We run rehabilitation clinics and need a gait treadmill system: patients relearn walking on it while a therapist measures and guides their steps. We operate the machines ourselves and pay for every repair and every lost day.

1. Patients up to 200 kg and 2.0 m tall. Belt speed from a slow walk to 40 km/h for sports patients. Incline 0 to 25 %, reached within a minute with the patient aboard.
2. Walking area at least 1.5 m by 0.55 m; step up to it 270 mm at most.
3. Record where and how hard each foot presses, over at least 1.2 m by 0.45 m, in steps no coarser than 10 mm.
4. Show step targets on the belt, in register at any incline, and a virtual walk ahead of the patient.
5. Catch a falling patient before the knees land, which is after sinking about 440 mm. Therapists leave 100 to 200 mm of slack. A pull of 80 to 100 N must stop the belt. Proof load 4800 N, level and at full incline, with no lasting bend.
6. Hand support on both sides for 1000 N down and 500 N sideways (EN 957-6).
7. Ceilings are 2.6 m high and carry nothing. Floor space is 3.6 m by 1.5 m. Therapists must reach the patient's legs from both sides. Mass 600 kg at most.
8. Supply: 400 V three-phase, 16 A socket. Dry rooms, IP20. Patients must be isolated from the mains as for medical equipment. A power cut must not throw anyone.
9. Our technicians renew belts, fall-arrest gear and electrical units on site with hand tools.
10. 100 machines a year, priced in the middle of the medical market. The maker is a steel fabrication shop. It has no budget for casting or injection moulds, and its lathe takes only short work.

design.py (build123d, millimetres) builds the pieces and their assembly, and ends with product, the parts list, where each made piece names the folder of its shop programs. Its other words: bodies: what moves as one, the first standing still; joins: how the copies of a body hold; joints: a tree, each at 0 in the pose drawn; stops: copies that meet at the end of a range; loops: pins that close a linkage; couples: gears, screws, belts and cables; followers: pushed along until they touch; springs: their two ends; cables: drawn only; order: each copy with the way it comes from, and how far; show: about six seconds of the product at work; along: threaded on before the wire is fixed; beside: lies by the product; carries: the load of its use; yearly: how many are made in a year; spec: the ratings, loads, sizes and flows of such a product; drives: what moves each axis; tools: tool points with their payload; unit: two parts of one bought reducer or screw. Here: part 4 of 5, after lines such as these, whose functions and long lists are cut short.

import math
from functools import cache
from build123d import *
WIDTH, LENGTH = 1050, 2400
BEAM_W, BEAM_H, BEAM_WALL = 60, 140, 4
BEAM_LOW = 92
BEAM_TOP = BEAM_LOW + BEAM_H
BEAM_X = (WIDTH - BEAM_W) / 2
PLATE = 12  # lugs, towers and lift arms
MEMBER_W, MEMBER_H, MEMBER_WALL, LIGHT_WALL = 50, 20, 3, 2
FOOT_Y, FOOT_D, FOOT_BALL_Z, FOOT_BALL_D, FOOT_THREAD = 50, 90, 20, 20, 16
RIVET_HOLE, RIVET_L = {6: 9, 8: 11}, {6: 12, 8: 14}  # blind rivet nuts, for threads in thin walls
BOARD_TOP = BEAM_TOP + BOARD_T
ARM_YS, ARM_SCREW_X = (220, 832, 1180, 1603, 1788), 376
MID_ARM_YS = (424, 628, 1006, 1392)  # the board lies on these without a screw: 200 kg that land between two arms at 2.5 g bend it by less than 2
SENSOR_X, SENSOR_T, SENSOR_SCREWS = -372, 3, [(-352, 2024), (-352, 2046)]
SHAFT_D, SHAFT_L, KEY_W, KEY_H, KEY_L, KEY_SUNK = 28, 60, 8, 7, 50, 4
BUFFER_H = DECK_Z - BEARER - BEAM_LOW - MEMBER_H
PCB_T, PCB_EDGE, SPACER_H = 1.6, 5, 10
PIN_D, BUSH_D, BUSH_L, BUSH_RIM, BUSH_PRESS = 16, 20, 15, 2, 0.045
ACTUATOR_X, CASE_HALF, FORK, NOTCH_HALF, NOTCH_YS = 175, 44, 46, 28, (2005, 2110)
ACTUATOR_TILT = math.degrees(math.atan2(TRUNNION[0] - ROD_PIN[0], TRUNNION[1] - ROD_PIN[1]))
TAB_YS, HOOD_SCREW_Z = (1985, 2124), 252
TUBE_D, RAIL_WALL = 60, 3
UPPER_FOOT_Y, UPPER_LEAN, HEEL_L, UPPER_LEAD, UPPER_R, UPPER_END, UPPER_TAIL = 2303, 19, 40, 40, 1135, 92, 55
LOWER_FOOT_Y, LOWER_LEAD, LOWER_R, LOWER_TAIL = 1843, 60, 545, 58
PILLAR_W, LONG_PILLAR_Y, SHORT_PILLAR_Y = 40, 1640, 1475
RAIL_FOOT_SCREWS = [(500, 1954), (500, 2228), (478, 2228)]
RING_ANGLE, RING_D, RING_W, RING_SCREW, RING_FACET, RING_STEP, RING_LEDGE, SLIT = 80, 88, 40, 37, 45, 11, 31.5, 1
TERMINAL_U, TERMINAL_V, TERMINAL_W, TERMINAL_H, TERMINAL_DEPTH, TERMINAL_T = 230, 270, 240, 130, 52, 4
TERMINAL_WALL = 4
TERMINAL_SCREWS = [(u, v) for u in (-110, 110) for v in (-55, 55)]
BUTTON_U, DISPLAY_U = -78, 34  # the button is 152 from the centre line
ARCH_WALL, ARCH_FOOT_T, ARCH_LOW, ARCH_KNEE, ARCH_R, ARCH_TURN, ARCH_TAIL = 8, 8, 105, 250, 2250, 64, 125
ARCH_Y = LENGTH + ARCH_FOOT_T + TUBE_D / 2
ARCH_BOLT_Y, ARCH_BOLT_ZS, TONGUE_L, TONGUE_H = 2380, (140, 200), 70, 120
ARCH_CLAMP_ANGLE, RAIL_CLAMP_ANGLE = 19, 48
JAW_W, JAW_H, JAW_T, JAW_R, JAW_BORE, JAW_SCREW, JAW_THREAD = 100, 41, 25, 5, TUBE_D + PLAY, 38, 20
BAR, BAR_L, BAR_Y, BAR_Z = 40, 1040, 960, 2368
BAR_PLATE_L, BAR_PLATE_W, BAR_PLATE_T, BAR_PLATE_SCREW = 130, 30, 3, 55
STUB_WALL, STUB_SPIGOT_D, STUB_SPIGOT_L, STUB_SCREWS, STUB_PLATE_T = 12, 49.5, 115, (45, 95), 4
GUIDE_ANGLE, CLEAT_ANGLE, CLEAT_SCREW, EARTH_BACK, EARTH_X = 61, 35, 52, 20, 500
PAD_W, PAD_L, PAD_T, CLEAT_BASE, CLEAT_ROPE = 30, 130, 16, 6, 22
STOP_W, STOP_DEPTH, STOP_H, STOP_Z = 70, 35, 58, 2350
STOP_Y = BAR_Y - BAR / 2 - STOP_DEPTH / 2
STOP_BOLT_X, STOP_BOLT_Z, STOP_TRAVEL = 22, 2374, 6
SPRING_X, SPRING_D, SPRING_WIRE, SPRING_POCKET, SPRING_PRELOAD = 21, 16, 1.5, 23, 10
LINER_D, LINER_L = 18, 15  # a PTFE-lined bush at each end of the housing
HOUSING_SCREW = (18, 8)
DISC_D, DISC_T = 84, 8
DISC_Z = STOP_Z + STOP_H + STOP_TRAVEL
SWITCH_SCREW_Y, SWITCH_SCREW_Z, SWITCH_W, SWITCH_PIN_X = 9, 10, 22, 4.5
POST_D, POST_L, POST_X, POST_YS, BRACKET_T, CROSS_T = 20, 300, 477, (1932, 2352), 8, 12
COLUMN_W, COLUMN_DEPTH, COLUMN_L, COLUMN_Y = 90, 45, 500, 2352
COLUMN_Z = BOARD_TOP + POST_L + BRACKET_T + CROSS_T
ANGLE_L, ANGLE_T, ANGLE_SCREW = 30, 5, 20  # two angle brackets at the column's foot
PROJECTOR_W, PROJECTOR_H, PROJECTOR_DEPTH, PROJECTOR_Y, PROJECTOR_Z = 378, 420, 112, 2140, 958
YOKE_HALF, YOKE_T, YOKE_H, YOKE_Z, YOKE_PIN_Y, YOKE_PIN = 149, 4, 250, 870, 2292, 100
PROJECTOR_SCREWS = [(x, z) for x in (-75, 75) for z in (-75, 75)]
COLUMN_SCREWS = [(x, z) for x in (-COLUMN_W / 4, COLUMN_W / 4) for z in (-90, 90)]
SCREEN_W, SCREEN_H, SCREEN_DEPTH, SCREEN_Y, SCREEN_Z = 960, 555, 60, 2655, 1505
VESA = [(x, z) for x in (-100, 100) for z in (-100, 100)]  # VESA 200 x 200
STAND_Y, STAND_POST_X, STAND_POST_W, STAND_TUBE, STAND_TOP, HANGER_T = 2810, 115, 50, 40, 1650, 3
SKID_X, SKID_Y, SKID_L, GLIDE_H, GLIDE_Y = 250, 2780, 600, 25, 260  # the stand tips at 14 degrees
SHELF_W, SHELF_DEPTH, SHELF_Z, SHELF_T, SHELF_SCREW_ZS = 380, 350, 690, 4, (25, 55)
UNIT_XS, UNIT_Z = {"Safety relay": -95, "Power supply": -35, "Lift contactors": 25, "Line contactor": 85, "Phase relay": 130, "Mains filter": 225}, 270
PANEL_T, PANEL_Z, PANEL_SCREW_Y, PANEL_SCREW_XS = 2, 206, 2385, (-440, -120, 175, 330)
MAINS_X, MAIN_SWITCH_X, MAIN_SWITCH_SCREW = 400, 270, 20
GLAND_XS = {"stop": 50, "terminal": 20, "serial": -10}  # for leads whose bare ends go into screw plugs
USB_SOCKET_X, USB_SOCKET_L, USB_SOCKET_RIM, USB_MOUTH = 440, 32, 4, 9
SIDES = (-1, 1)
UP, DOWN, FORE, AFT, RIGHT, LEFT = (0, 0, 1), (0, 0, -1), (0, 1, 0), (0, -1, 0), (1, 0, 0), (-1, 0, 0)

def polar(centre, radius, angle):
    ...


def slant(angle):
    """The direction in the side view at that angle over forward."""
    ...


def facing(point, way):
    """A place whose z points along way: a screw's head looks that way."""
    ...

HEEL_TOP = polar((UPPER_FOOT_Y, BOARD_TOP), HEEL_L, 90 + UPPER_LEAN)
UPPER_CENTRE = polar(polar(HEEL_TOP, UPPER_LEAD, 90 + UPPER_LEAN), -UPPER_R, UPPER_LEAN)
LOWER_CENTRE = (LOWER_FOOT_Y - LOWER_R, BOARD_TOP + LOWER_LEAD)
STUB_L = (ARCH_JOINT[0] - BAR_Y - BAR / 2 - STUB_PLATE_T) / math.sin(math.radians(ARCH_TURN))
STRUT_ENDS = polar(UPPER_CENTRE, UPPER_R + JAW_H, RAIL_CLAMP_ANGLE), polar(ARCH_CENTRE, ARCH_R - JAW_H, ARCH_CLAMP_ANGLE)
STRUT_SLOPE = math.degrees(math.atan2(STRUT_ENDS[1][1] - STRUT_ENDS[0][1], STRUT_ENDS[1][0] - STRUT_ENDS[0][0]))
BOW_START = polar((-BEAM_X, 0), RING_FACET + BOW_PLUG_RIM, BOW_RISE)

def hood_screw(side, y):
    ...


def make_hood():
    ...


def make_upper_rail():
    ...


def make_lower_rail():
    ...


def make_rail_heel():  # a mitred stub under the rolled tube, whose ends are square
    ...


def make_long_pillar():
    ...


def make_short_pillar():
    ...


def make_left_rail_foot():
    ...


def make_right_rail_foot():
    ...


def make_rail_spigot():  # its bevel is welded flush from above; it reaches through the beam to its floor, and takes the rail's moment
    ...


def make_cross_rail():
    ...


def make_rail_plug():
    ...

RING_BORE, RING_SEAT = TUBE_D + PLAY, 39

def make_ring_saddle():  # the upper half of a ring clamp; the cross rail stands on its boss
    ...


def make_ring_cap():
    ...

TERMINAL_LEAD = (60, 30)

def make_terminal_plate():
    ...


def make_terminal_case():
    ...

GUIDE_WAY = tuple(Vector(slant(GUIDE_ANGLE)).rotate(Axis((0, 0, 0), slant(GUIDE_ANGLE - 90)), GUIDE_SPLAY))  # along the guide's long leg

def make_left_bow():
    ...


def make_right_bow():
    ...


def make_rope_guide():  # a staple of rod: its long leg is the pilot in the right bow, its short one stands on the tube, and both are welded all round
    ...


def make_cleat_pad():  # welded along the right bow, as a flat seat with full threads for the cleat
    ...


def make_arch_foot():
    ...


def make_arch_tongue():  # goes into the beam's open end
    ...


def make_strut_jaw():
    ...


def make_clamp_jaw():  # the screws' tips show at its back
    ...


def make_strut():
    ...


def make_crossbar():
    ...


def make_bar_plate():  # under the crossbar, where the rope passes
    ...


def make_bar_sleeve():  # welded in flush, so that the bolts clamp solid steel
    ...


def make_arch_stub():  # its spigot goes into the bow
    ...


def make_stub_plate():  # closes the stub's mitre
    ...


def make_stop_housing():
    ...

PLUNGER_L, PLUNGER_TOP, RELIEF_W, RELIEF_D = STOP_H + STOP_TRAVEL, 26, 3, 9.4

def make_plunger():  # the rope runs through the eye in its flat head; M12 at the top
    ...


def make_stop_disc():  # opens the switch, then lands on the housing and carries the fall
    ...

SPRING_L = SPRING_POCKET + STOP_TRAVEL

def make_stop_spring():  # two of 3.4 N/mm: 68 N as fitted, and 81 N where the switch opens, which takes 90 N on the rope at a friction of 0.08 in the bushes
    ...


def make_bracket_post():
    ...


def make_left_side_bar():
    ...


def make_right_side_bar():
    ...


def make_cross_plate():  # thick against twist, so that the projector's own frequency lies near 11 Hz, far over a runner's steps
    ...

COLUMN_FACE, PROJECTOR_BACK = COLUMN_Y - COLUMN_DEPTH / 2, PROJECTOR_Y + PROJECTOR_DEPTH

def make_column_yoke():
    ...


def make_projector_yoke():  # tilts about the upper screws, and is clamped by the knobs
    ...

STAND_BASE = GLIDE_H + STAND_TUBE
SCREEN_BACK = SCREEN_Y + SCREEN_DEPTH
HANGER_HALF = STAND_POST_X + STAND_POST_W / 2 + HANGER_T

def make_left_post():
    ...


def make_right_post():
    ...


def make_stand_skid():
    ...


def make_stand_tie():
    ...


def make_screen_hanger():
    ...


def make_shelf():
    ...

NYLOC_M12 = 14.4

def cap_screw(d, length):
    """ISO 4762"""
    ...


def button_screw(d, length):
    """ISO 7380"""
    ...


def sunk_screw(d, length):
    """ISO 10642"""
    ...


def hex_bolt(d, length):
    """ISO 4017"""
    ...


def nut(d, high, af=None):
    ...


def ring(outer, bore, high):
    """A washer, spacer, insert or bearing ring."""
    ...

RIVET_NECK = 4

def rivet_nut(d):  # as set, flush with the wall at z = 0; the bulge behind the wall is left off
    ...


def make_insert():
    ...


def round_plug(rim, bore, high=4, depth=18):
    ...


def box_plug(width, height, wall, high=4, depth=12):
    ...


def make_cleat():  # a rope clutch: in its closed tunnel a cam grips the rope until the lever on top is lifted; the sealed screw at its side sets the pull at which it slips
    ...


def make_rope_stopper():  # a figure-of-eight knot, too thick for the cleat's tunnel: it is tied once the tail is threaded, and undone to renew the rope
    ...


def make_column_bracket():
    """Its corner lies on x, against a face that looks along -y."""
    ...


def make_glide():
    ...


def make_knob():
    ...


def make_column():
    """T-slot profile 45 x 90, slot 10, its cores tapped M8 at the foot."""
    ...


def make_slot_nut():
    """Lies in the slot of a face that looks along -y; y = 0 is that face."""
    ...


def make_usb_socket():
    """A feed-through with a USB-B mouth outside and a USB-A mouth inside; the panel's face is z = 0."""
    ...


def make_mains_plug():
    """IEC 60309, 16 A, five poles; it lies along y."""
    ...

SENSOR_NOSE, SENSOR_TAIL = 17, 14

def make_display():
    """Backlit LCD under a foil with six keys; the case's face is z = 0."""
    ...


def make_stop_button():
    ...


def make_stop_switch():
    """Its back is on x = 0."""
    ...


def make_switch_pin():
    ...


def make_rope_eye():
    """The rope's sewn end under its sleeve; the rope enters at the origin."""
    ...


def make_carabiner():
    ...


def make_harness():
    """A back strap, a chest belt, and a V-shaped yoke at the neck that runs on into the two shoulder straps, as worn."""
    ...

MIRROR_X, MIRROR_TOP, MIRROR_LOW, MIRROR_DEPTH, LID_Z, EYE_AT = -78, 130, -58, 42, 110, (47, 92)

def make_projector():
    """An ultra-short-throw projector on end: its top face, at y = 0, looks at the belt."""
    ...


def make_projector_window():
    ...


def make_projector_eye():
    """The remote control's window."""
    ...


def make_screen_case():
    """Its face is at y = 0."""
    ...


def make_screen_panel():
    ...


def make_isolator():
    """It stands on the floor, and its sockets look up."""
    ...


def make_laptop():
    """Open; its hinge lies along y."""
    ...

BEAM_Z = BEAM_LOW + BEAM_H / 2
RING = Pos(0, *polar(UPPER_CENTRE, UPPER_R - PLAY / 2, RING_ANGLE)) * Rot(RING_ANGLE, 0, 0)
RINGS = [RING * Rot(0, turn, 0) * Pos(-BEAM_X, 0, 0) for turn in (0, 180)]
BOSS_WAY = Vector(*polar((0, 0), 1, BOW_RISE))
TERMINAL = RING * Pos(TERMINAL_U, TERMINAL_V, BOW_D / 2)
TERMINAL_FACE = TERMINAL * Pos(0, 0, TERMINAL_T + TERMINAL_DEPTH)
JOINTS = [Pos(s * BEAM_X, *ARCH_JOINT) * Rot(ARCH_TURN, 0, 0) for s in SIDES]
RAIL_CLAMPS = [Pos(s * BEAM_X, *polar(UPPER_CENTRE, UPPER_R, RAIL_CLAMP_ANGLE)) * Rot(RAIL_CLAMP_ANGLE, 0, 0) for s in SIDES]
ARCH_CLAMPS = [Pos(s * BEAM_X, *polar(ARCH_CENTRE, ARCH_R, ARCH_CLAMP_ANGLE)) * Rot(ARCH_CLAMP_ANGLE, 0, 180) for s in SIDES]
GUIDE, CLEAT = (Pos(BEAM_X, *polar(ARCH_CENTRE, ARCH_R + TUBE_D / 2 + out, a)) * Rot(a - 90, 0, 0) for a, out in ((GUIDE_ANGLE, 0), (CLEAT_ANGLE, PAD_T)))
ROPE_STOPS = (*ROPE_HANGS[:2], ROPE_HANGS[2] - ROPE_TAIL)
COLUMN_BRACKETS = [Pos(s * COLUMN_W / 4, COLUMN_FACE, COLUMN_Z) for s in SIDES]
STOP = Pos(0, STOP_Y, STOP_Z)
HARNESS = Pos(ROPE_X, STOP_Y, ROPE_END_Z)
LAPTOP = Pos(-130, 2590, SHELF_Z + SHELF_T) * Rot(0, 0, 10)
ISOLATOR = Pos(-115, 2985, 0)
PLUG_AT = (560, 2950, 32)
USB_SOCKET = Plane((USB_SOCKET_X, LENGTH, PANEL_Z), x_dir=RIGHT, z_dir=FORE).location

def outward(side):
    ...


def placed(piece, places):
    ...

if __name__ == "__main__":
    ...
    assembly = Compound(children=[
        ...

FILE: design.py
        *placed(nut(12, 6), [*[facing((x, LENGTH - PANEL_T, PANEL_Z), AFT) for x in GLAND_XS.values()], TERMINAL * Pos(*TERMINAL_LEAD, TERMINAL_T)]),  # Gland nut
        USB_SOCKET * make_usb_socket(),  # USB socket-1
        USB_SOCKET * facing((0, 0, -PANEL_T), DOWN) * ring(30, 22, 6),  # Socket nut-1
        Pos(*PLUG_AT) * make_mains_plug(),  # Mains plug-1
        Location() * make_hood(),  # Hood-1
        *placed(button_screw(5, 16), [facing(*hood_screw(s, y)) for s in SIDES for y in TAB_YS]),  # Hood screw

        Pos(-BEAM_X, 0, BEAM_TOP) * make_left_rail_foot(),  # Left rail foot-1
        Pos(BEAM_X, 0, BEAM_TOP) * make_right_rail_foot(),  # Right rail foot-1
        *placed(make_rail_spigot(), [Pos(s * BEAM_X, y, BEAM_TOP) for s in SIDES for y in (LOWER_FOOT_Y, UPPER_FOOT_Y)]),  # Rail spigot
        *placed(make_lower_rail(), [Pos(s * BEAM_X, LOWER_FOOT_Y, BOARD_TOP) for s in SIDES]),  # Lower rail
        *placed(make_rail_heel(), [Pos(s * BEAM_X, UPPER_FOOT_Y, BOARD_TOP) * Rot(UPPER_LEAN, 0, 0) for s in SIDES]),  # Rail heel
        *placed(make_upper_rail(), [Pos(s * BEAM_X, *HEEL_TOP) * Rot(UPPER_LEAN, 0, 0) for s in SIDES]),  # Upper rail
        *placed(make_long_pillar(), [Pos(s * BEAM_X, LONG_PILLAR_Y, 0) for s in SIDES]),  # Long pillar
        *placed(make_short_pillar(), [Pos(s * BEAM_X, SHORT_PILLAR_Y, 0) for s in SIDES]),  # Short pillar
        *placed(round_plug(TUBE_D, TUBE_D - 2 * RAIL_WALL), [facing((s * BEAM_X, *polar(polar(centre, r, a), tail, 90 + a)), slant(90 + a)) for s in SIDES
                                                             for centre, r, a, tail in ((LOWER_CENTRE, LOWER_R, 90, LOWER_TAIL), (UPPER_CENTRE, UPPER_R, UPPER_END, UPPER_TAIL))]),  # Rail cap
        *placed(cap_screw(12, 25), [facing((s * BEAM_X, y, BEAM_LOW), DOWN) for s in SIDES for y in (LOWER_FOOT_Y, UPPER_FOOT_Y)]),  # Spigot screw
        *placed(sunk_screw(6, 16), [Pos(s * x, y, BOARD_TOP) for s in SIDES for x, y in RAIL_FOOT_SCREWS]),  # Rail foot screw
        RING * Plane((*BOW_START, 0), x_dir=DOWN, z_dir=BOSS_WAY).location * make_cross_rail(),  # Cross rail-1
        *placed(make_rail_plug(), [place * facing(BOSS_WAY * RING_FACET, BOSS_WAY) for place in RINGS]),  # Rail plug
        *placed(make_ring_saddle(), RINGS),  # Ring saddle
        *placed(make_ring_cap(), RINGS),  # Ring cap
        *placed(cap_screw(8, 20), [place * facing(BOSS_WAY * RING_SEAT, -BOSS_WAY) for place in RINGS]),  # Saddle screw
        *placed(cap_screw(6, 20), [place * facing((s * RING_SCREW, -RING_STEP, 0), AFT) for place in RINGS for s in SIDES]),  # Ring screw
        TERMINAL * make_terminal_plate(),  # Terminal plate-1
        TERMINAL * Pos(0, 0, TERMINAL_T) * make_terminal_case(),  # Terminal case-1
        *placed(make_insert(), [TERMINAL * facing((*p, TERMINAL_T), DOWN) for p in TERMINAL_SCREWS]),  # Insert
        *placed(button_screw(4, 12), [TERMINAL * facing((*p, 0), DOWN) for p in TERMINAL_SCREWS]),  # Terminal screw
        TERMINAL_FACE * Pos(DISPLAY_U, 0, 0) * make_display(),  # Display-1
        TERMINAL_FACE * Pos(BUTTON_U, 0, 0) * make_stop_button(),  # Stop button-1
        TERMINAL_FACE * facing((BUTTON_U, 0, -TERMINAL_WALL), DOWN) * ring(30, 22, 6),  # Button nut-1

        Pos(-BEAM_X, ARCH_Y, ARCH_LOW) * make_left_bow(),  # Left bow-1
        Pos(BEAM_X, ARCH_Y, ARCH_LOW) * make_right_bow(),  # Right bow-1
        *placed(make_arch_foot(), [Pos(s * BEAM_X, LENGTH, BEAM_Z) for s in SIDES]),  # Arch foot
        *placed(make_arch_tongue(), [Pos(s * (WIDTH / 2 - BEAM_WALL - PLATE / 2), LENGTH, BEAM_Z) for s in SIDES]),  # Arch tongue
        *placed(button_screw(10, 16), [Pos(s * WIDTH / 2, ARCH_BOLT_Y, z) * outward(s) for s in SIDES for z in ARCH_BOLT_ZS]),  # Arch screw
        *placed(round_plug(TUBE_D, TUBE_D - 2 * ARCH_WALL), [facing((s * BEAM_X, ARCH_Y, ARCH_LOW), DOWN) for s in SIDES]),  # Bow cap
        *placed(make_strut(), [Pos(s * BEAM_X, *STRUT_ENDS[0]) * Rot(STRUT_SLOPE, 0, 0) for s in SIDES]),  # Strut
        *placed(make_strut_jaw(), RAIL_CLAMPS + ARCH_CLAMPS),  # Strut jaw
        *placed(make_clamp_jaw(), [place * Rot(0, 0, 180) for place in RAIL_CLAMPS + ARCH_CLAMPS]),  # Clamp jaw
        *placed(cap_screw(8, 80), [place * facing((s * JAW_SCREW, JAW_H, 0), FORE) for place in RAIL_CLAMPS + ARCH_CLAMPS for s in SIDES]),  # Jaw screw
        Pos(0, BAR_Y, BAR_Z) * make_crossbar(),  # Crossbar-1
        *placed(make_bar_sleeve(), [facing((s * STOP_BOLT_X, BAR_Y, STOP_BOLT_Z), FORE) for s in SIDES]),  # Bar sleeve
        Pos(0, BAR_Y, BAR_Z - BAR / 2 - BAR_PLATE_T) * make_bar_plate(),  # Bar plate-1
        *placed(button_screw(4, 8), [facing((s * BAR_PLATE_SCREW, BAR_Y, BAR_Z - BAR / 2 - BAR_PLATE_T), DOWN) for s in SIDES]),  # Bar plate screw
        *placed(make_arch_stub(), JOINTS),  # Arch stub
        *placed(make_stub_plate(), [Pos((place * Pos(0, 0, STUB_L)).position) for place in JOINTS]),  # Stub plate
        *placed(button_screw(6, 12), [place * facing((0, -TUBE_D / 2, -s), AFT) for place in JOINTS for s in STUB_SCREWS]),  # Stub screw
        *placed(box_plug(BAR, BAR, BEAM_WALL), [Pos(s * BAR_L / 2, BAR_Y, BAR_Z) * outward(s) for s in SIDES]),  # Crossbar cap
        *placed(button_screw(4, 6), [*[Pos(s * EARTH_X, BAR_Y, BAR_Z + BAR / 2) for s in SIDES], *[place * facing((0, TUBE_D / 2, -EARTH_BACK), FORE) for place in JOINTS]]),  # Earth screw
        GUIDE * make_rope_guide(),  # Rope guide-1
        CLEAT * make_cleat_pad(),  # Cleat pad-1
        CLEAT * make_cleat(),  # Cleat-1
        *placed(cap_screw(8, 20), [CLEAT * Pos(0, s * CLEAT_SCREW, CLEAT_BASE) for s in SIDES]),  # Cleat screw
        Pos(*ROPE_STOPS) * make_rope_stopper(),  # Rope stopper-1

        STOP * make_stop_housing(),  # Stop housing-1
        STOP * facing((HOUSING_SCREW[0], -STOP_DEPTH / 2, HOUSING_SCREW[1]), AFT) * button_screw(4, 6),  # Housing screw-1
        *placed(ring(LINER_D + BUSH_PRESS, PIN_D + 0.03, LINER_L), [STOP * Pos(0, 0, z) for z in (0, STOP_H - LINER_L)]),  # Plunger bush
        STOP * make_plunger(),  # Plunger-1
        *placed(make_stop_spring(), [Pos(s * SPRING_X, STOP_Y, DISC_Z - SPRING_L) for s in SIDES]),  # Stop spring
        Pos(0, STOP_Y, DISC_Z) * make_stop_disc(),  # Stop disc-1
        Pos(0, STOP_Y, DISC_Z + DISC_T) * nut(12, NYLOC_M12),  # Disc nut-1
        *placed(hex_bolt(8, 90), [STOP * facing((s * STOP_BOLT_X, -STOP_DEPTH / 2, STOP_BOLT_Z - STOP_Z), AFT) for s in SIDES]),  # Housing bolt
        *placed(nut(8, 9.5), [facing((s * STOP_BOLT_X, BAR_Y + BAR / 2, STOP_BOLT_Z), FORE) for s in SIDES]),  # Housing nut
        STOP * Pos(STOP_W / 2, 0, 0) * make_stop_switch(),  # Stop switch-1
        Pos(STOP_W / 2 + SWITCH_PIN_X, STOP_Y, DISC_Z) * make_switch_pin(),  # Switch pin-1
        *placed(cap_screw(4, 30), [STOP * facing((STOP_W / 2 + SWITCH_W, s * SWITCH_SCREW_Y, SWITCH_SCREW_Z), RIGHT) for s in SIDES]),  # Switch screw
        HARNESS * make_rope_eye(),  # Rope eye-1
        HARNESS * make_carabiner(),  # Carabiner-1
        HARNESS * make_harness(),  # Harness-1

        *placed(make_bracket_post(), [Pos(s * POST_X, y, BOARD_TOP) for s in SIDES for y in POST_YS]),  # Bracket post
        *placed(sunk_screw(6, 16), [facing((s * POST_X, y, BEAM_TOP), DOWN) for s in SIDES for y in POST_YS]),  # Post screw
        Pos(0, 0, BOARD_TOP + POST_L) * make_left_side_bar(),  # Left side bar-1
        Pos(0, 0, BOARD_TOP + POST_L) * make_right_side_bar(),  # Right side bar-1
        *placed(sunk_screw(6, 20), [Pos(s * POST_X, POST_YS[0], COLUMN_Z - CROSS_T) for s in SIDES]),  # Side bar screw
        Pos(0, COLUMN_Y, COLUMN_Z - CROSS_T) * make_cross_plate(),  # Cross plate-1
        *placed(sunk_screw(6, 35), [Pos(s * POST_X, COLUMN_Y, COLUMN_Z) for s in SIDES]),  # Cross plate screw
        Pos(0, COLUMN_Y, COLUMN_Z) * make_column(),  # Column-1
        *placed(cap_screw(8, 30), [facing((s * COLUMN_W / 4, COLUMN_Y, COLUMN_Z - CROSS_T), DOWN) for s in SIDES]),  # Column screw
        *placed(make_slot_nut(), [*[Pos(x, COLUMN_FACE, YOKE_Z + z) for x, z in COLUMN_SCREWS], *[place * Pos(0, 0, ANGLE_SCREW) for place in COLUMN_BRACKETS]]),  # Slot nut
        *placed(make_column_bracket(), COLUMN_BRACKETS),  # Column bracket
        *placed(button_screw(8, 16), [place * seat for seat in (Pos(0, -ANGLE_SCREW, ANGLE_T), facing((0, -ANGLE_T, ANGLE_SCREW), AFT)) for place in COLUMN_BRACKETS]),  # Bracket screw
        Pos(0, COLUMN_FACE, YOKE_Z) * make_column_yoke(),  # Column yoke-1
        *placed(button_screw(8, 16), [facing((x, COLUMN_FACE - YOKE_T, YOKE_Z + z), AFT) for x, z in COLUMN_SCREWS]),  # Yoke screw
        Pos(0, PROJECTOR_BACK, YOKE_Z) * make_projector_yoke(),  # Projector yoke-1
        *placed(cap_screw(4, 12), [facing((x, PROJECTOR_BACK + YOKE_T, YOKE_Z + z), FORE) for x, z in PROJECTOR_SCREWS]),  # Projector screw
        *placed(rivet_nut(6), [Pos(s * (YOKE_HALF - YOKE_T), YOKE_PIN_Y, YOKE_Z + t * YOKE_PIN) * outward(s) for s in SIDES for t in SIDES]),  # Yoke nut
        *placed(button_screw(6, 16), [Pos(s * YOKE_HALF, YOKE_PIN_Y, YOKE_Z + YOKE_PIN) * outward(s) for s in SIDES]),  # Tilt screw
        *placed(make_knob(), [Pos(s * YOKE_HALF, YOKE_PIN_Y, YOKE_Z - YOKE_PIN) * outward(s) for s in SIDES]),  # Knob
        Pos(0, PROJECTOR_Y, PROJECTOR_Z) * make_projector(),  # Projector-1
        Pos(MIRROR_X, PROJECTOR_Y + 22, PROJECTOR_Z + MIRROR_TOP) * make_projector_window(),  # Projector window-1
        Pos(EYE_AT[0], PROJECTOR_Y + 1, PROJECTOR_Z + EYE_AT[1]) * make_projector_eye(),  # Projector eye-1

        *placed(make_stand_skid(), [Pos(s * SKID_X, SKID_Y, STAND_BASE - STAND_TUBE / 2) for s in SIDES]),  # Stand skid
        Pos(0, STAND_Y, STAND_BASE - STAND_TUBE / 2) * make_stand_tie(),  # Stand tie-1
        Pos(-STAND_POST_X, STAND_Y, STAND_BASE) * make_left_post(),  # Left post-1
        Pos(STAND_POST_X, STAND_Y, STAND_BASE) * make_right_post(),  # Right post-1
        *placed(rivet_nut(8), [facing((s * SKID_X, SKID_Y + t * GLIDE_Y, GLIDE_H), DOWN) for s in SIDES for t in SIDES]),  # Glide nut
        *placed(rivet_nut(6), [facing((s * STAND_POST_X, STAND_Y - STAND_TUBE / 2, SHELF_Z + z), AFT) for s in SIDES for z in SHELF_SCREW_ZS]),  # Shelf nut
        *placed(rivet_nut(6), [Pos(s * (HANGER_HALF - HANGER_T), STAND_Y, SCREEN_Z + z) * outward(s) for s in SIDES for _, z in VESA[:2]]),  # Hanger nut
        *placed(make_glide(), [Pos(s * SKID_X, SKID_Y + t * GLIDE_Y, 0) for s in SIDES for t in SIDES]),  # Glide
        *placed(box_plug(STAND_TUBE, STAND_TUBE, BEAM_WALL), [Pos(s * SKID_X, SKID_Y + t * SKID_L / 2, STAND_BASE - STAND_TUBE / 2) * Rot(-90 * t, 0, 0) for s in SIDES for t in SIDES]),  # Skid cap
        *placed(box_plug(STAND_POST_W, STAND_TUBE, LIGHT_WALL), [Pos(s * STAND_POST_X, STAND_Y, STAND_TOP) for s in SIDES]),  # Post cap
        Pos(0, STAND_Y - STAND_TUBE / 2, SHELF_Z) * make_shelf(),  # Shelf-1
        *placed(button_screw(6, 16), [facing((s * STAND_POST_X, STAND_Y - STAND_TUBE / 2 - SHELF_T, SHELF_Z + z), AFT) for s in SIDES for z in SHELF_SCREW_ZS]),  # Shelf screw
        Pos(0, SCREEN_BACK, SCREEN_Z) * make_screen_hanger(),  # Screen hanger-1
        *placed(button_screw(6, 12), [facing((x, SCREEN_BACK + HANGER_T, SCREEN_Z + z), FORE) for x, z in VESA]),  # Screen screw
        *placed(button_screw(6, 16), [Pos(s * HANGER_HALF, STAND_Y, SCREEN_Z + z) * outward(s) for s in SIDES for _, z in VESA[:2]]),  # Hanger screw
        Pos(0, SCREEN_Y, SCREEN_Z) * make_screen_case(),  # Screen case-1
        Pos(0, SCREEN_Y + 3, SCREEN_Z) * make_screen_panel(),  # Screen panel-1
        LAPTOP * make_laptop(),  # Laptop-1
        ISOLATOR * make_isolator(),  # Isolator-1
    ])


# ---- product

def made(material, finish, *names, **more):
    return {name: {"folder": name.lower().replace(" ", "_"), "material": material, "finish": finish, **more} for name in names}


def bought(what, finish, material, grams, *names, **more):
    return {name: {"bought": what, "finish": finish, "material": material, "grams": grams, **more} for name in names}


def standard(what, *names):
    plated = {"finish": "zinc steel"} if what.startswith("ISO") else {}
    return {name: {"bought": what, **plated} for name in names}


def thread(male, d, pitch, start, end):
    return {"male": male, "d": d, "pitch": pitch, "from": list(start), "to": list(end)}


def rivet_nuts(d, grams, *names):
    return bought(f"knurled blind rivet nut M{d}, flush head", "zinc steel", "steel", grams, *names, threads=[thread(False, d, {6: 1, 8: 1.25}[d], (0, 0, -RIVET_NECK), (0, 0, -RIVET_L[d]))])


def copies(name, *numbers):
    """copies("Pin", 4) are Pin-1 to Pin-4; copies("Pin", 3, 4) are Pin-3 and Pin-4."""
    return [f"{name}-{k}" for k in range(numbers[0] if len(numbers) > 1 else 1, numbers[-1] + 1)]


def named(names):
    return [n if n.startswith("@") or n[-1].isdigit() else n + "-1" for n in ([names] if isinstance(names, str) else names)]


def put(names, way=UP, travel=400):
    return {"put": named(names), "from": list(way), "travel": travel}


def thread_in(names, *path):
    return {"put": named(names), "path": [list(move) for move in path]}


def group(name, *steps):
    return {"group": name, "steps": list(steps)}


def join(how, first, *others):
    return [[*named([first, other]), how] for other in others]


S235, S355, SHEET, ALU, ALU_SHEET = "mild steel S235", "structural steel S355", "steel DC01", "aluminium 6061-T6", "aluminium 5052-H32"
WHITE, BLACK, ZINC, PLASTIC = "#f1efe6 paint", "#1b1b1d paint", "zinc steel", "#1e1e1e plastic"
MOTOR_UNIT = "three-phase brake motor IEC 100L, 400 V 4.3 kW 2900 rpm, with thermistor, spring-applied brake 16 N m 24 V 30 W, encoder 1024 pulses and forced fan 24 V 24 W"
LIFT_UNIT = "lead screw actuator Tr 28 x 5, 15 kN, stroke 295, 400 V 550 W, with spring-applied motor brake, thermal cut-out, pulse counter and limit switches"
FOOT_UNIT = "ball-jointed levelling foot 90, M16"
BEARING_UNIT = "sealed self-aligning ball bearing 2206-2RS, 30 x 62 x 20"
HARNESS_UNIT = "chest harness EN 361 with carabiner, on a 10 mm low-stretch polyester rope EN 1891 A (1.2 % a kN) with a sewn eye and a plain, heat-sealed tail"
SWITCH_UNIT = "plunger limit switch, two normally closed contacts with positive opening, opens at 2 of 7 mm, 24 V 3 A"
PROJECTOR_UNIT = "ultra-short-throw projector 230 V 300 W"
SCREEN_UNIT = "43 inch LCD screen 230 V 70 W"
SHOULDER_THREAD = [thread(True, 12, 1.75, (0, 0, 0), (0, 0, -18))]

PIECES = {
    **made(S235, WHITE, "Left beam", "Right beam", "Rear member", "Cross member", "Buffer seat", "Tray", "Bulkhead", "Rest block", "Tower", "Pivot lug", "Axle seat", "Guide channel", "Thrust plate",
           "Footboard arm", "Foot boss", "Hood tab", "Jack lug", "Left holder", "Right holder", "Long pillar", "Short pillar", "Rope guide", "Cleat pad",
           "Bar sleeve", "Rail plug", "Terminal plate", "Bracket post", "Left side bar", "Right side bar", "Cross plate"),
    **made(ALU, WHITE, "Left footboard", "Right footboard"),
    **made(ALU_SHEET, WHITE, "Column yoke", "Projector yoke", "Belly pan"),
    **made(ALU_SHEET, BLACK, "Shelf", "Screen hanger"),
    **made(ALU_SHEET, "aluminium", "Board cover"),
    **made(S355, WHITE, "Upper rail", "Lower rail", "Rail heel", "Rail spigot", "Cross rail", "Left bow", "Right bow", "Crossbar", "Arch stub", "Strut", "Left rail foot", "Right rail foot",
           "Front member", "Arch foot", "Arch tongue", "Strut jaw", "Clamp jaw", "Stub plate"),
    **made(S355, BLACK, "Lift beam"),
    **made(SHEET, WHITE, "Left guard", "Right guard", "Front panel"),
    **made(S235, BLACK, "Lift arm", "Lift tie", "Rod lug", "Bearer", "Stand skid", "Stand tie", "Left post", "Right post"),
    **made(S235, ZINC, "Idler tube", "Drive tube", "Roller hub", "Drive hub", "End washer", "Sensor bracket", "Stop disc"),
    **made("steel C45", "blackened steel", "Idler axle", "Drive axle", "Roller pulley"),
    **made("cast iron", "blackened steel", "Flywheel"),
    **made("stainless steel 303", "stainless steel", "Plunger", threads=[thread(True, 12, 1.75, (0, 0, PLUNGER_L + RELIEF_W), (0, 0, PLUNGER_L + PLUNGER_TOP))]),
    **made("spring steel", "steel", "Stop spring"),
    **made(ALU, "aluminium", "Tension block", "Stop housing", "Bar plate"),
    **made(ALU, "#8d8c88 paint", "Ring saddle", "Ring cap"),
    **made("rubber", "#454443 rubber", "Left wide strip", "Right wide strip", "Narrow strip"),
    **made("plywood", "beech", "Deck"),
    **made("PET", "#c9ccd0 plastic", "Column foil", "Row foil"),
    **made("PET", "#2a2a2a plastic", "Slide sheet"),
    **made("foam", "#d8c878 plastic", "Dielectric"),
    **made("ABS V0", "#38383a plastic", "Hood"),
    **made("PETG", "#d9d9d6 plastic", "Terminal case"),
    **made("FR4", "green", "Control board", "Readout board", "Row board"),

    **bought(MOTOR_UNIT, "#3f5f7a paint", "cast iron", 33000, "Motor stator"),
    **bought(MOTOR_UNIT, "steel", "steel", 8000, "Motor rotor", threads=[thread(False, 10, 1.5, (-SHAFT_L, 0, 0), (22 - SHAFT_L, 0, 0))]),
    **bought(LIFT_UNIT, "#2b2b2d paint", "steel", 9000, "Lift gearmotor", threads=[thread(False, 12, 1.75, (s * CASE_HALF, 0, 0), (s * (CASE_HALF - 20), 0, 0)) for s in SIDES]),
    **bought(LIFT_UNIT, "steel", "steel", 1650, "Lift screw"),
    **bought(LIFT_UNIT, "brass", "phosphor bronze", 280, "Lift nut"),
    **bought(LIFT_UNIT, ZINC, "steel", 1450, "Push tube"),
    **bought(BEARING_UNIT, "steel", "steel", 185, "Bearing outer ring"),
    **bought(BEARING_UNIT, "steel", "steel", 75, "Bearing inner ring"),
    **bought("endless running belt 650 x 4020, rubber on polyester fabric, its underside waxed", "#3f3f3e rubber", "rubber", 15000, "Running belt"),  # stretched 0.35 % as fitted
    **bought("ribbed belt 8PK 915", "black rubber", "rubber", 150, "Ribbed belt"),
    **bought("three-phase toroidal isolating transformer 400 V / 400 V and 230 V, 7.5 kVA, losses 200 W, with inrush limiter and thermal fuse, in three rings of 17 kg with plug-in leads, which lift off their bolt one by one", "#7a5a3a paint", "steel", 52000, "Transformer"),
    **bought("vector inverter 400 V 4 kW to 5.5 kW, 17 A peak, with DC choke, encoder input, safe torque off, brake chopper, brake relay, fan, 24 V control inputs, "
             "external control supply 24 V 10 W, and kinetic back-up with a power-failure ramp", "#55585c plastic", "aluminium", 2900, "Inverter"),
    **bought("three-phase medical mains filter 400 V 16 A", ZINC, "steel", 800, "Mains filter"),
    **bought("power supply 230 V to 24 V 5 A, fused, with a capacitor buffer for 10 s", "#b8bcc0 plastic", "PC", 900, "Power supply"),
    **bought("safety relay 24 V 3 W, two channels with cross-short detection, monitored start, contacts at once and after 2 s", "#d8b820 plastic", "PA6", 350, "Safety relay"),
    **bought("reversing contactor pair 400 V 6 A, coils 24 V", "#c8c8c4 plastic", "PA6", 380, "Lift contactors"),
    **bought("contactor 400 V 18 A with mirror contact, coil 24 V", "#c8c8c4 plastic", "PA6", 480, "Line contactor"),
    **bought("phase sequence and phase failure relay, three-phase 400 V 2 W, two contacts 24 V 2 A", "#c8c8c4 plastic", "PA6", 90, "Phase relay"),
    **bought("braking resistor 100 ohm 600 W, with thermostat", "aluminium", "aluminium", 1200, "Brake resistor"),
    **bought("axial fan 92 x 38, 24 V 7 W, with wire guard", PLASTIC, "PA6", 190, "Fan"),
    **bought("main switch with circuit breaker, three poles, 400 V 10 A, its front sealed to IP65", PLASTIC, "PA6", 200, "Main switch", threads=[thread(False, 4, 0.7, (s * MAIN_SWITCH_SCREW, 0, 0), (s * MAIN_SWITCH_SCREW, 0, -11)) for s in SIDES]),
    **bought("mains plug IEC 60309, 400 V 16 A", "#b82a20 plastic", "PA6", 200, "Mains plug"),
    **bought("Hall speed sensor M8 x 1, 24 V", "stainless steel", "steel", 14, "Speed sensor", threads=[thread(True, 8, 1, (0, 0, SENSOR_TAIL), (0, 0, -SENSOR_NOSE - SENSOR_T))]),
    **bought("LCD terminal module with foil keys and a start key of its own contact, 24 V 2 W, RS-232", "#33424f plastic", "PC", 180, "Display"),
    **bought("latching emergency stop button 22, two normally closed contacts, 24 V 3 A", "#c8201a plastic", "PA6", 45, "Stop button", threads=[thread(True, 22, 1.5, (0, 0, 0), (0, 0, -40))]),
    **bought("USB 2.0 panel feed-through socket M22, B outside and A inside, with a front seal", PLASTIC, "PA6", 18, "USB socket", threads=[thread(True, 22, 1.5, (0, 0, 0), (0, 0, -USB_SOCKET_L))]),
    **bought("ring nut M22 x 1.5", PLASTIC, "PA6", 3, "Button nut", "Socket nut", threads=[thread(False, 22, 1.5, (0, 0, 0), (0, 0, 6))]),
    **bought(SWITCH_UNIT, "#a8352a plastic", "PA6", 50, "Stop switch"),
    **bought(SWITCH_UNIT, "steel", "steel", 5, "Switch pin"),
    **bought(HARNESS_UNIT, "#8a9496 plastic", "PET", 30, "Rope eye", "Rope stopper"),
    **bought(HARNESS_UNIT, "aluminium", "aluminium", 45, "Carabiner"),
    **bought(HARNESS_UNIT, "#202020 fabric", "fabric", 350, "Harness"),
    **bought(PROJECTOR_UNIT, "#e9e4d6 plastic", "ABS", 5700, "Projector",
             threads=[thread(False, 4, 0.7, (x, PROJECTOR_DEPTH, YOKE_Z - PROJECTOR_Z + z), (x, PROJECTOR_DEPTH - 11, YOKE_Z - PROJECTOR_Z + z)) for x, z in PROJECTOR_SCREWS]),
    **bought(PROJECTOR_UNIT, "#111114 plastic", "acrylic", 6, "Projector window"),
    **bought(PROJECTOR_UNIT, "#111114 plastic", "acrylic", 1, "Projector eye"),
    **bought(SCREEN_UNIT, "#4a4640 plastic", "ABS", 7500, "Screen case", threads=[thread(False, 6, 1, (x, SCREEN_DEPTH, z), (x, SCREEN_DEPTH - 13, z)) for x, z in VESA]),
    **bought(SCREEN_UNIT, "#1d2b45 plastic", "acrylic", 1300, "Screen panel"),
    **bought("medical isolating transformer 230 V / 230 V, 1000 VA, in a case with three sockets", "#b8bcc0 paint", "steel", 12000, "Isolator"),
    **bought("laptop 13 inch, 45 W", "#1f2d38 plastic", "ABS", 1400, "Laptop"),
    **bought("T-slot profile 45 x 90, 500 long, tapped M8", "aluminium", "aluminium", 2350, "Column", threads=[thread(False, 8, 1.25, (s * COLUMN_W / 4, 0, 0), (s * COLUMN_W / 4, 0, 24)) for s in SIDES]),
    **bought("T-slot nut M8, slot 10", ZINC, "steel", 20, "Slot nut", threads=[thread(False, 8, 1.25, (0, 1, 0), (0, 12, 0))]),
    **bought("die-cast angle bracket 30 x 30 for T-slot profile, M8", "aluminium", "aluminium", 20, "Column bracket"),
    **bought("clamping knob 44, M6 x 16", "#efefea plastic", "PA6", 25, "Knob", threads=[thread(True, 6, 1, (0, 0, 0), (0, 0, -16))]),

    **bought(FOOT_UNIT, PLASTIC, "PA6", 120, "Foot pad"),
    **bought(FOOT_UNIT, ZINC, "steel", 175, "Foot stem", threads=[thread(True, FOOT_THREAD, 2, (0, 0, 26), (0, 0, 101))]),
    **bought("glide 40, M8 x 15", PLASTIC, "PA6", 35, "Glide", threads=[thread(True, 8, 1.25, (0, 0, GLIDE_H), (0, 0, GLIDE_H + 15))]),
    **bought("rubber-metal buffer 40 x 48, M8 inside at both ends", "black rubber", "rubber", 110, "Buffer", threads=[thread(False, 8, 1.25, (0, 0, z), (0, 0, z + w)) for z, w in ((0, 12), (BUFFER_H, -12))]),
    **bought("polyurethane fork roller 80 x 70 on a steel core, with ball bearings, bore 20, 700 kg", "#b5651d plastic", "steel", 1300, "Wheel"),
    **bought("flanged sintered bronze bush 16 x 20 x 15", "brass", "phosphor bronze", 16, "Bush"),
    **bought("PTFE-lined dry bush 16 x 18 x 15", "steel", "PTFE", 6, "Plunger bush"),
    **bought("shoulder screw ISO 7379, 16 x 20, M12", "blackened steel", "steel", 82, "Pivot screw", threads=SHOULDER_THREAD),
    **bought("shoulder screw ISO 7379, 20 x 70, M16", "blackened steel", "steel", 279, "Wheel screw", threads=[thread(True, 16, 2, (0, 0, 0), (0, 0, -22))]),
    **bought("shoulder screw ISO 7379, 16 x 70, M12", "blackened steel", "steel", 160, "Rod screw", threads=SHOULDER_THREAD),
    **bought("socket cap screw M10 x 80, threaded to the head", ZINC, "steel", 55, "Tension screw", threads=[thread(True, 10, 1.5, (0, 0, -3), (0, 0, -80))]),
    **bought("circlip for shafts, snap ring SW 30 x 1.5", "blackened steel", "spring steel", 2.6, "Circlip", flexible=True),
    **bought("parallel key DIN 6885 A, 8 x 7 x 50", "steel", "steel", 21, "Key"),
    **bought("serrated flange nut DIN 6923 M10", ZINC, "steel", 12, "Motor nut", threads=[thread(False, 10, 1.5, (0, 0, 0), (0, 0, 10))]),  # holds itself as its screw is turned from below
    **bought("shim washer DIN 988, 13 x 19 x 1", "steel", "steel", 1.2, "Axle shim"),
    **bought("shim washer DIN 988, 16 x 22 x 2", "steel", "steel", 2.8, "Pivot shim"),
    **bought("serrated lock washer DIN 6798 A 6.4", ZINC, "steel", 0.4, "Earth washer"),
    **bought("crimp ring terminal M6, 2.5 mm2", "brass", "copper", 1.6, "Earth lug"),
    **bought("P-clip for 5 mm cable", PLASTIC, "PA6", 0.6, "Signal clip", flexible=True),
    **bought("P-clip for 8 mm cable", PLASTIC, "PA6", 0.7, "Power clip", flexible=True),
    **bought("cable tie 4.8 x 250", "#efefea plastic", "PA6", 1.4, "Cable tie", flexible=True),
    **rivet_nuts(6, 3.2, "Beam nut", "Deck nut", "Yoke nut", "Shelf nut", "Hanger nut"),
    **rivet_nuts(8, 4.8, "End nut", "Glide nut"),
    **bought("closed self-locking rope clutch for 10 mm rope, with an overload slip that is set to 2 kN; breaks over 10 kN", "#8d8c88 paint", "aluminium", 330, "Cleat"),
    **bought("hexagon spacer M3 x 10, male and female", "brass", "brass", 2, "Spacer", threads=[thread(True, 3, 0.5, (0, 0, 0), (0, 0, -6)), thread(False, 3, 0.5, (0, 0, SPACER_H), (0, 0, SPACER_H - 6))]),
    **bought("spacer sleeve 6 x 3.2 x 10", "#efefea plastic", "PA6", 0.25, "Readout spacer"),
    **bought("spacer sleeve 10 x 4.5 x 13", "aluminium", "aluminium", 2.2, "Cover spacer"),
    **bought("cable gland M20 x 1.5", "#9a9a98 plastic", "PA6", 11, "Mains gland", threads=[thread(True, 20, 1.5, (0, 0, 0), (0, 0, -10))]),
    **bought("lock nut M20 x 1.5", "#9a9a98 plastic", "PA6", 2, "Mains gland nut", threads=[thread(False, 20, 1.5, (0, 0, 0), (0, 0, 6))]),
    **bought("ribbed tube plug 140 x 60", PLASTIC, "HDPE", 70, "Beam cap"),
    **bought("ribbed tube plug 60 x 3", PLASTIC, "HDPE", 17, "Rail cap"),
    **bought("ribbed tube plug 60 x 8", PLASTIC, "HDPE", 17, "Bow cap"),
    **bought("ribbed tube plug 40 x 40 x 4", PLASTIC, "HDPE", 9, "Crossbar cap", "Skid cap"),
    **bought("ribbed tube plug 50 x 40 x 2", PLASTIC, "HDPE", 11, "Post cap"),
    **bought("snap-in blanking plug 40", PLASTIC, "HDPE", 4, "Access cap", flexible=True),

    **standard("MAGNET 6x3", "Magnet"),
    **standard("GLAND M12", "Gland"),
    **standard("INSERT M4x8", "Insert"),
    **standard("ISO4035 M12x1.5", "Gland nut"),
    **standard("ISO4035 M8x1", "Sensor nut"),
    **standard("ISO4035 M12", "Lock nut"),
    **standard("ISO4035 M16", "Foot nut", "Wheel nut"),
    **standard("ISO4032 M6", "Earth nut"),
    **standard("ISO4032 M8", "Jack nut"),
    **standard("ISO7040 M12", "Disc nut", "Rod nut"),
    **standard("ISO7040 M8", "Housing nut"),
    **standard("ISO7089 M4", "Guard washer"),
    **standard("ISO7089 M10", "Tension washer", "Motor washer"),
    **standard("ISO4017 M8x90", "Housing bolt"),
    **standard("ISO4026 M8x50", "Jack screw"),
    **standard("ISO7045 M3x6", "Board screw"),
    **standard("TAPPING 2.9x25", "Readout screw"),
    **standard("TAPPING 3.9x16", "Deck clip screw"),
    **standard("ISO4762 M4x10", "Unit screw", "Resistor screw", "Main switch screw", "Clip screw"),
    **standard("ISO4762 M4x12", "Projector screw"),
    **standard("ISO4762 M4x30", "Switch screw"),
    **standard("ISO4762 M4x45", "Fan screw"),
    **standard("ISO4762 M5x10", "Inverter screw"),
    **standard("ISO4762 M5x20", "Pulley screw"),
    **standard("ISO4762 M6x10", "Earth stud"),
    **standard("ISO4762 M6x20", "Ring screw"),
    **standard("ISO4762 M8x12", "Transformer screw", "Buffer screw", "Bearer screw"),
    **standard("ISO4762 M8x20", "Saddle screw", "Cleat screw"),
    **standard("ISO4762 M8x30", "Column screw"),
    **standard("ISO4762 M8x80", "Jaw screw"),
    **standard("ISO4762 M10x25", "Shaft screw"),
    **standard("ISO4762 M10x35", "Motor screw"),
    **standard("ISO4762 M12x25", "Axle screw", "Spigot screw"),
    **standard("ISO7380 M4x12", "Terminal screw"),
    **standard("ISO7380 M4x6", "Earth screw", "Housing screw"),
    **standard("ISO7380 M4x8", "Guard screw", "Bar plate screw"),
    **standard("ISO7380 M4x20", "Cover screw"),
    **standard("ISO7380 M5x16", "Hood screw"),
    **standard("ISO7380 M6x10", "Pan screw"),
    **standard("ISO7380 M6x12", "Screen screw", "Stub screw"),
    **standard("ISO7380 M6x16", "Panel screw", "Tilt screw", "Shelf screw", "Hanger screw"),
    **standard("ISO7380 M8x20", "End screw"),
    **standard("ISO7380 M8x16", "Yoke screw", "Bracket screw"),
    **standard("ISO7380 M10x16", "Arch screw"),
    **standard("ISO10642 M6x16", "Footboard screw", "Rail foot screw", "Post screw"),
    **standard("ISO10642 M6x20", "Side bar screw"),
    **standard("ISO10642 M6x35", "Cross plate screw"),
    **standard("ISO10642 M6x40", "Deck screw"),
}

HANDS = [(1, "Left", -1), (2, "Right", 1)]  # a side's copy number, name and sign
MEMBERS = ["Rear member", *copies("Cross member", 4), "Front member", "Tray"]


def arms(k):
    count = len(ARM_YS + MID_ARM_YS)
    return [*copies("Footboard arm", count * (k - 1) + 1, count * k), f"Footboard arm-{2 * count + k}"]


def seats(k):
    return copies("Buffer seat", 4 * k - 3, 4 * k)


def side_joins(k, hand, s):
    """MAG welds, rivet nuts, caps and clamps of one side."""
    foot, bow = f"{hand} rail foot", f"{hand} bow"
    return [*join("weld", f"{hand} beam", *MEMBERS, f"Pivot lug-{k}", f"Axle seat-{k}", f"Guide channel-{k}", f"Foot boss-{k}", *arms(k), *copies("Hood tab", 2 * k - 1, 2 * k)),
            *[j for n, seat in enumerate(seats(k), 1) for j in join("weld", seat, f"{hand} beam", f"Cross member-{n}")],
            *join("weld", f"Guide channel-{k}", f"Thrust plate-{k}"), *join("weld", f"Tower-{k}", "Tray", "Front member"), *join("weld", "Front member", f"Rest block-{k}"),
            *join("crimp", f"{hand} beam", *copies("Beam nut", 9 * k - 8, 9 * k), *copies("End nut", 3 * k - 2, 3 * k - 1)), *join("crimp", f"{hand} holder", f"End nut-{3 * k}"),
            *join("crimp", f"{hand} post", *copies("Shelf nut", 2 * k - 1, 2 * k), *copies("Hanger nut", 2 * k - 1, 2 * k)), *join("crimp", f"Stand skid-{k}", *copies("Glide nut", 2 * k - 1, 2 * k)),
            *join("press", f"{hand} beam", f"Beam cap-{k}"), *join("snap", f"{hand} beam", f"Access cap-{k}"), *join("glue", f"{hand} footboard", f"{hand} wide strip", f"Narrow strip-{k}"),
            *join("weld", f"Lift arm-{k}", "Lift beam", "Lift tie"), *join("weld", "Lift beam", f"Rod lug-{k}"),
            *join("press", f"Lift arm-{k}", f"Bush-{k}"), *join("press", f"Tower-{k}", f"Bush-{k + 2}"), *join("press", "Idler tube", f"Roller hub-{k}"),
            *join("weld", foot, *copies("Rail spigot", 2 * k - 1, 2 * k), f"Lower rail-{k}", f"Rail heel-{k}"), *join("weld", f"Upper rail-{k}", f"Rail heel-{k}", f"Long pillar-{k}", f"Short pillar-{k}"),
            *join("weld", f"Lower rail-{k}", f"Long pillar-{k}", f"Short pillar-{k}"), *join("press", f"Lower rail-{k}", f"Rail cap-{2 * k - 1}"), *join("press", f"Upper rail-{k}", f"Rail cap-{2 * k}"),
            *join("weld", "Cross rail", f"Rail plug-{k}"), *join("clamp", f"Upper rail-{k}", f"Ring saddle-{k}", f"Strut jaw-{k}"), *join("clamp", bow, f"Strut jaw-{k + 2}"),
            *join("weld", f"Arch foot-{k}", bow, f"Arch tongue-{k}"), *join("press", bow, f"Bow cap-{k}"), *join("weld", f"Strut-{k}", f"Strut jaw-{k}", f"Strut jaw-{k + 2}"),
            *join("weld", f"Stub plate-{k}", "Crossbar", f"Arch stub-{k}"), *join("weld", "Crossbar", f"Bar sleeve-{k}"), *join("press", "Crossbar", f"Crossbar cap-{k}"),
            *join("weld", "Stand tie", f"Stand skid-{k}", f"{hand} post"), *join("press", f"Stand skid-{k}", *copies("Skid cap", 2 * k - 1, 2 * k)), *join("press", f"{hand} post", f"Post cap-{k}")]


HUBS = ["Roller hub-1", "Roller hub-2", "Drive hub-1", "Roller hub-3"]
JOINS = [*[j for hand in HANDS for j in side_joins(*hand)], *join("weld", "Tray", "Front member", "Jack lug", "Bulkhead"), *join("press", "Drive tube", "Drive hub", "Roller hub-3"), *join("weld", "Cross rail", "Terminal plate"),
         *[j for k, hub in enumerate(HUBS, 1) for j in join("press", hub, f"Bearing outer ring-{k}")],
         *[j for k in range(1, 5) for j in join("snap", "Idler axle" if k < 3 else "Drive axle", f"Circlip-{k}")],
         *join("glue", "Roller pulley", "Magnet"), *join("glue", "Deck", "Column foil", "Slide sheet"), *join("glue", "Dielectric", "Column foil", "Row foil"),
         *join("crimp", "Column yoke", *copies("Yoke nut", 4)),
         *[j for k in range(1, 5) for j in join("crimp", f"Bearer-{k}", f"Deck nut-{k}", f"Deck nut-{k + 4}")],
         *join("weld", "Right bow", "Rope guide", "Cleat pad"), *join("press", "Stop housing", *copies("Plunger bush", 2)), *join("tie", "Right bow", *copies("Cable tie", 4)), *join("tie", "Upper rail-2", *copies("Cable tie", 5, 6)),
         # thread locker, on the screws that turn, and on those that the rail feet hide
         *[j for k in range(1, 5) for j in join("glue", f"Bracket post-{k}", f"Post screw-{k}")],
         *join("glue", "Motor rotor", "Shaft screw"), *join("glue", "Drive hub", *copies("Pulley screw", 6)), *join("glue", "Lift gearmotor", *copies("Pivot screw", 3, 4)),
         *join("press", "Terminal case", *copies("Insert", 4)), *join("glue", "Terminal case", "Display"), *join("rests", "Laptop", "Shelf")]


def way_of(place, way):
    """A direction of a place, in the product's frame."""
    return tuple((place * Pos(way)).position - place.position)


def beam_steps(k, hand, s):
    inward = (-s, 0, 0)
    return group(f"{hand} side", put(f"{hand} beam"), put(f"Foot boss-{k}", DOWN, 60), put(f"Guide channel-{k}", inward, 150), put(f"Thrust plate-{k}", AFT, 60),
                 put([f"Pivot lug-{k}", f"Axle seat-{k}", *arms(k), *seats(k), *copies("Hood tab", 2 * k - 1, 2 * k)], inward, 150))


def roller_steps(name, first):
    """The second bearing goes on after the axle, so that only a ground journal passes through each inner ring."""
    left, right = first, first + 1
    return [put(f"{name} tube"), put(HUBS[left - 1], LEFT, 80), put(HUBS[right - 1], RIGHT, 80),
            put([f"Bearing outer ring-{left}", f"Bearing inner ring-{left}"], LEFT, 60), put(f"{name} axle", RIGHT, 1000), put(f"Circlip-{left}", LEFT, 180),
            put([f"Bearing outer ring-{right}", f"Bearing inner ring-{right}"], RIGHT, 180), put(f"Circlip-{right}", RIGHT, 180)]


def rail_steps(k, hand, s):
    out, pair = (s, 0, 0), (2 * k - 1, 2 * k)
    return [group(f"{hand} rails", put(f"{hand} rail foot"), put(copies("Rail spigot", *pair), DOWN, 60), put(f"Lower rail-{k}"), put(f"Rail heel-{k}", UP, 100), put(f"Upper rail-{k}"),
                  put([f"Long pillar-{k}", f"Short pillar-{k}"], out, 100), put(f"Rail cap-{2 * k - 1}", AFT, 200), put(f"Rail cap-{2 * k}", slant(90 + UPPER_END), 60),
                  put(copies("Bracket post", *pair), (-s, 0, 0), 100), put(copies("Post screw", *pair), DOWN, 200)),
            put(f"@{hand} rails", UP, 600), put(copies("Spigot screw", *pair), DOWN, 100), put(copies("Rail foot screw", 3 * k - 2, 3 * k), UP, 30)]


def arch_steps(k, hand, s):
    out, pair = (s, 0, 0), (2 * k - 1, 2 * k)
    return [group(f"{hand} strut", put(f"Strut-{k}"), put(f"Strut jaw-{k}", slant(180 + RAIL_CLAMP_ANGLE), 60), put(f"Strut jaw-{k + 2}", slant(ARCH_CLAMP_ANGLE), 60)),
            put(f"@{hand} strut", slant(RAIL_CLAMP_ANGLE), 300), thread_in(f"Clamp jaw-{k}", Vector(slant(180 + RAIL_CLAMP_ANGLE)) * 40, (s * 150, 0, 0)), put(copies("Jaw screw", *pair), slant(RAIL_CLAMP_ANGLE), 200),
            group(f"{hand} arch", put(f"Arch foot-{k}"), put(f"Arch tongue-{k}", AFT, 100), put(f"{hand} bow", FORE, 100),
                  *[put("Rope guide", GUIDE_WAY, 60), put("Cleat pad", slant(CLEAT_ANGLE), 60)] * (s > 0), put(f"Bow cap-{k}", DOWN, 60)),
            put(f"@{hand} arch", FORE, 300), put(copies("Arch screw", *pair), out, 60),
            put(f"Clamp jaw-{k + 2}", slant(ARCH_CLAMP_ANGLE), 200), put(copies("Jaw screw", 2 * k + 3, 2 * k + 4), slant(180 + ARCH_CLAMP_ANGLE), 100)]


ROD_WAY, RING_UP, RING_REAR = slant(90 - ACTUATOR_TILT), slant(RING_ANGLE), slant(90 + RING_ANGLE)
RING_DOWN, RING_FRONT = slant(180 + RING_ANGLE), slant(270 + RING_ANGLE)
ORDER = [
    *[beam_steps(*hand) for hand in HANDS],
    put("@Left side"), put(MEMBERS[:-1], RIGHT, 300), put("Tray", RIGHT, 300), put([*copies("Tower", 2), "Jack lug", "Bulkhead"]), put(copies("Rest block", 2), DOWN, 60), put("@Right side", RIGHT, 300),
    put([*copies("Beam nut", 18), *copies("End nut", 2), *copies("End nut", 4, 5)], UP, 40),
    thread_in("Bush-3", (30, 0, 0), (0, 0, 100)), thread_in("Bush-4", (-30, 0, 0), (0, 0, 100)),
    *[step for k in (1, 2) for step in (group(f"foot {k}", put([f"Foot pad-{k}", f"Foot stem-{k}"]), put(f"Foot nut-{k}", UP, 80)), put(f"@foot {k}", DOWN, 80))],

    put(copies("Fan", 2)), put(copies("Fan screw", 8)), thread_in("Inverter", (-15, 0, 0), (0, 0, 400)), thread_in(copies("Inverter screw", 4), (-150, 0, 0), (0, 0, 400)),
    thread_in([*UNIT_XS, *copies("Spacer", 6)], (0, 15, 0), (0, 0, 400)), thread_in("Control board", (0, 15, 0), (0, 0, 400)),
    thread_in([*copies("Unit screw", 12), *copies("Board screw", 6)], (0, 120, 0), (0, 0, 400)),

    put(copies("Buffer", 8), UP, 200), put(copies("Buffer screw", 8), DOWN, 100),
    group("drive roller", *roller_steps("Drive", 3), put("Roller pulley", LEFT, 150), put(copies("Pulley screw", 6), LEFT, 120), put("Magnet", RIGHT, 1000)),
    group("idler", *roller_steps("Idler", 1), put("Tension block-1", LEFT, 60), put("Tension block-2", RIGHT, 60)),
    *[group(f"bearer {k}", put(f"Bearer-{k}"), put([f"Deck nut-{k}", f"Deck nut-{k + 4}"], UP, 40)) for k in range(1, 5)],
    group("deck", put("Deck"), put("Column foil", UP, 80), put("Dielectric", UP, 40), put("Row foil", UP, 80), put("Slide sheet", UP, 40),
          *[put(f"@bearer {k}", DOWN, 60) for k in range(1, 5)], put(copies("Deck screw", 8), UP, 60), put([*copies("Readout spacer", 20), "Signal clip-3"], DOWN, 60),
          thread_in("Readout board", (-6, 0, 0), (0, 0, -60)), thread_in(copies("Row board", 4), (6, 0, 0), (0, 0, -60)), put([*copies("Readout screw", 20), "Deck clip screw"], DOWN, 60),
          put(copies("Cover spacer", 8), DOWN, 60), put("Board cover", DOWN, 100), put(copies("Cover screw", 8), DOWN, 60)),
    group("motor", put(["Motor stator", "Motor rotor"]), put("Key", UP, 200), put("Flywheel", LEFT, 100), put("End washer", LEFT, 60), put("Shaft screw", LEFT, 60),
          put(["Motor nut-1", "Motor nut-3"], AFT, 60), put(["Motor nut-2", "Motor nut-4"], FORE, 60)),
    # Deck and rollers slide into the endless belt on a bench, and are lowered with it by the ends of axles and bearers; a new belt goes on the same way.
    group("belt set", put("Running belt"), put("@deck", RIGHT, 1000), put("@idler", RIGHT, 1000), put("@drive roller", LEFT, 1000)), put("@belt set"), put("@motor"),
    # The ribbed belt comes down hanging on the roller's pulley, and is slipped over the motor's with the motor back in its slots
    {"put": ["Ribbed belt-1"], "in_place": "threaded"},
    put(copies("Bearer screw", 8), UP, 200), put(copies("Axle shim", 2), UP, 100), put("Axle screw-1", LEFT, 120), put("Axle screw-2", RIGHT, 120),
    put(copies("Tension washer", 2), AFT, 60), put(copies("Tension screw", 2), AFT, 120),
    put("Jack nut", UP, 200), thread_in("Jack screw", (0, -35, 0), (0, 0, 400)), put(copies("Motor washer", 4), DOWN, 100), put(copies("Motor screw", 4), DOWN, 100),
    group("sensor", put("Sensor bracket"), put("Speed sensor", RIGHT, 60), put("Sensor nut-1", LEFT, 40), put("Sensor nut-2", RIGHT, 40)), put("@sensor"),
    put("Belly pan", DOWN, 200), put(copies("Pan screw", 6), DOWN, 100),

    group("lift frame", put("Lift beam"), put(copies("Rod lug", 2), AFT, 80), put("Lift arm-1", LEFT, 60), put("Lift tie"), put("Lift arm-2", RIGHT, 60), put("Bush-1", LEFT, 40), put("Bush-2", RIGHT, 40),
          put(copies("Wheel", 2), UP, 120), thread_in("Wheel screw-1", (110, 0, 0), (0, 0, 100)), thread_in("Wheel screw-2", (-110, 0, 0), (0, 0, 100)), put("Wheel nut-1", LEFT, 40), put("Wheel nut-2", RIGHT, 40)),
    put("@lift frame", DOWN, 200), put(copies("Pivot shim", 4), DOWN, 100), thread_in("Pivot screw-1", (50, 0, 0), (0, 0, -100)), thread_in("Pivot screw-2", (-50, 0, 0), (0, 0, -100)),
    put("Lock nut-1", LEFT, 100), put("Lock nut-2", RIGHT, 100),

    put("Brake resistor"), put(copies("Resistor screw", 2)),
